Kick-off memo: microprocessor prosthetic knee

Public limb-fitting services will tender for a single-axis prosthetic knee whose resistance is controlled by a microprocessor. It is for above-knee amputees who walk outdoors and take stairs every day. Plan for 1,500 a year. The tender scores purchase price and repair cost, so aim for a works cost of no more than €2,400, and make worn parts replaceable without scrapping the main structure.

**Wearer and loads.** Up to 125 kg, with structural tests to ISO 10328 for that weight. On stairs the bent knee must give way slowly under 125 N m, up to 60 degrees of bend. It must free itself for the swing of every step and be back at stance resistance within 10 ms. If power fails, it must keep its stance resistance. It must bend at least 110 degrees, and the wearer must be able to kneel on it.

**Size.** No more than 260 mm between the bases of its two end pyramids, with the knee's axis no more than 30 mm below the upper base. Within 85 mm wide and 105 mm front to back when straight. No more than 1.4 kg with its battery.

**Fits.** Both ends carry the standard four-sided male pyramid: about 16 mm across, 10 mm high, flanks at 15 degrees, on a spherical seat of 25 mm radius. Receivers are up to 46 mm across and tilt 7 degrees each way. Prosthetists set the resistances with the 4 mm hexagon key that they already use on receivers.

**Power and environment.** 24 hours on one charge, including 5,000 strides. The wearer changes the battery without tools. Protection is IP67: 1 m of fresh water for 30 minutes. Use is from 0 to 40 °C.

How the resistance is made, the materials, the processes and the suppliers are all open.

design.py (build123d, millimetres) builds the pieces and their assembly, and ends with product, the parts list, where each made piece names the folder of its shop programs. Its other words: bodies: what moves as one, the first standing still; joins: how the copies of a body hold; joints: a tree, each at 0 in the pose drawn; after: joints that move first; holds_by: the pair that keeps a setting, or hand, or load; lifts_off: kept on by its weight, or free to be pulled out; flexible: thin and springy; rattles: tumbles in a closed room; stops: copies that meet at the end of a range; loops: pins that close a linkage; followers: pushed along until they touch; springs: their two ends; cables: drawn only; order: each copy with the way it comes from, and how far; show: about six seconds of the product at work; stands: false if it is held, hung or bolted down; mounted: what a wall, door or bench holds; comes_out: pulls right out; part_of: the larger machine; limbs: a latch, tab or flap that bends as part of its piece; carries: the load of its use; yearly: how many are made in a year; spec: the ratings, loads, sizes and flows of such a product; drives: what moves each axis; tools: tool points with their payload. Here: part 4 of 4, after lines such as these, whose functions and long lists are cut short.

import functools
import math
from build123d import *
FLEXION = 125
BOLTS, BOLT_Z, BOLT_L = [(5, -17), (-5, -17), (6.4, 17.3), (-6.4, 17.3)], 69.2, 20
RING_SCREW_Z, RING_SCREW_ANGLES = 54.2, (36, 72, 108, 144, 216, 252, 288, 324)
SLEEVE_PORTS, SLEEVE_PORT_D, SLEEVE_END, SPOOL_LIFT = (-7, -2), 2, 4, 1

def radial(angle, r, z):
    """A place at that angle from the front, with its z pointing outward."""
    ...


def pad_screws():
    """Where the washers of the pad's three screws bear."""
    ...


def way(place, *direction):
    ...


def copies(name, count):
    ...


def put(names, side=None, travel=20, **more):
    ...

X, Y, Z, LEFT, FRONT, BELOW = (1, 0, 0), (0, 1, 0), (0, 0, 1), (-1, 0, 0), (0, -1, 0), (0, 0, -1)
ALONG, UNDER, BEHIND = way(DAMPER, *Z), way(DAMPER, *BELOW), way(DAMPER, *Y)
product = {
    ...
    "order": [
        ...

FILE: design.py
        # The damper is filled under vacuum with 23 ml of ISO VG 10 damper oil, viscosity index 300, and bled at the ball before the bladder goes in; the oil is left out
        {"group": "damper", "steps": [put("Cylinder-1"), put("Rod bush-1", ALONG, 62), put("Cylinder seal-1", ALONG, 13), put("@rod", ALONG, 104), put("Rod seal-1", UNDER, 42), put("@collar", UNDER, 44),
                                      put("@stem", UNDER, 50), put("@end block", UNDER, 15), put("@valve block", ALONG, 15), put("Bleed ball-1", LEFT, 7), put("Bleed screw-1", LEFT, 6), put("@eye cap", ALONG, 13),
                                      put(copies("Eye cap screw", 6), ALONG, 14), put("Air plug-1", BEHIND, 8), put("@rotor", Z, 40), put("Upper pin-1", X, 40), put("Pin set screw-1", Y, 8)]},
        {"group": "load sensor", "steps": [put("Dome-1"), put("Pyramid-2", BELOW, 7), put("Pyramid bolt-2", Z, 54), put(["Strain gauge-1", "Strain gauge-2"], FRONT, 12),
                                           put(["Strain gauge-3", "Strain gauge-4"], Y, 12), put("Sensor lid-1", Z, 10), put("Dome seal-1", Z, 26), put("Load ring-1", Z, 27)]},
        {"group": "board", "steps": [put("Main board-1"), put([f"{name} plug-1" for name in ("Harness", "Sensor", "Battery", "Solenoid")], Y, 5)]},
        {"group": "board lid", "steps": [put("Board lid-1"), put(copies("Grommet", 2), Y, 5)]},
        {"group": "cap", "steps": [put("Battery cap-1"), put("Cap gasket-1", BELOW, 10)]},
        {"group": "housing", "steps": [put("Battery carrier-1"), put(["Insert-1", "Insert-2"], X, 6), put(["Insert-3", "Insert-4"], LEFT, 6), put("Battery contacts-1", Z, 48), put("Battery spring-1", Z, 48), put("Angle sensor-1", Y, 25),
                                       put("@board", Y, 30), put("@board lid", Y, 25), put("Board screw seal-1", Y, 8), put("Board screw-1", Y, 15), put("Shield-1", FRONT, 40), put(copies("Shield screw", 2), Y, 10), put("Battery-1", Z, 45),
                                       put("Cap spring-1", Z, 8), put("@cap", Z, 12), put("Hinge pin-1", X, 15), put("Hinge pin-2", LEFT, 15)]},
        put("Frame-1"), put(["Radio module-1", "Damper plug-1", "Gauge plug-1"], Y, 36), put("Radio plug-1", Y, 30), put("@load sensor", BELOW, 14), put(copies("Dome bolt", len(BOLTS)), Z, 32),
        *[put(f"Ring screw-{k + 1}", way(radial(a, 0, 0), *Z), 10) for k, a in enumerate(RING_SCREW_ANGLES)],
        put("@damper", path=[[0, 0, 27], [0, 70, 0]]), put("Knee axle-1", X, 70), put(copies("Axle set screw", 2), Z, 14), put("Pivot pin-1", X, 22), put("Pivot pin-2", LEFT, 22),
        put(copies("Pivot set screw", 2), Y, 16), put("Side plug-1", X, 5), put("Side plug-2", LEFT, 5),
        put("@housing", FRONT, 45), put(["Carrier screw-1", "Carrier screw-2"], X, 14), put(["Carrier screw-3", "Carrier screw-4"], LEFT, 14),
        put("Kneecap pad-1", FRONT, 40), *[put(f"Pad {name}-{k + 1}", way(p, *Z), 14) for k, p in enumerate(pad_screws()) for name in ("washer", "screw")],
        put("Wrap cover-1", BELOW, 245), put("Cover screw-1", X, 9), put("Cover screw-2", LEFT, 9),
    ],
    "show": [
        {"move": {"knee": 15}, "seconds": 0.6}, {"move": {"knee": 0}, "seconds": 0.6},
        {"move": {"spool": SPOOL_LIFT}, "seconds": 0.2}, {"move": {"knee": 60}, "seconds": 0.7},
        {"move": {"spool": 0}, "seconds": 0.2}, {"move": {"knee": 0}, "seconds": 0.7},
        {"move": {"knee": FLEXION}, "seconds": 1.8}, {"move": {"knee": 0}, "seconds": 1.4},
    ],
    "carries": [{"on": ["Pyramid-1"], "newtons": 1250}],
    "stands": False, "mounted": ["Pyramid-2"], "part_of": "above-knee prosthesis",  # the shank's adapter grips the lower pyramid
    "spec": {"grams": 1235, "size": [None, None, 255], "volts": 3.7, "ip": 67, "run_hours": 24,
             # The relief valve holds the damper to 10 kN: 190 N m at 15 degrees, 155 at 60, 118 at 75 and 69 at 90.
             "loads": [{"in": "Cylinder-1", "bar": 260}, {"in": "Valve block-1", "bar": 260}]},
}
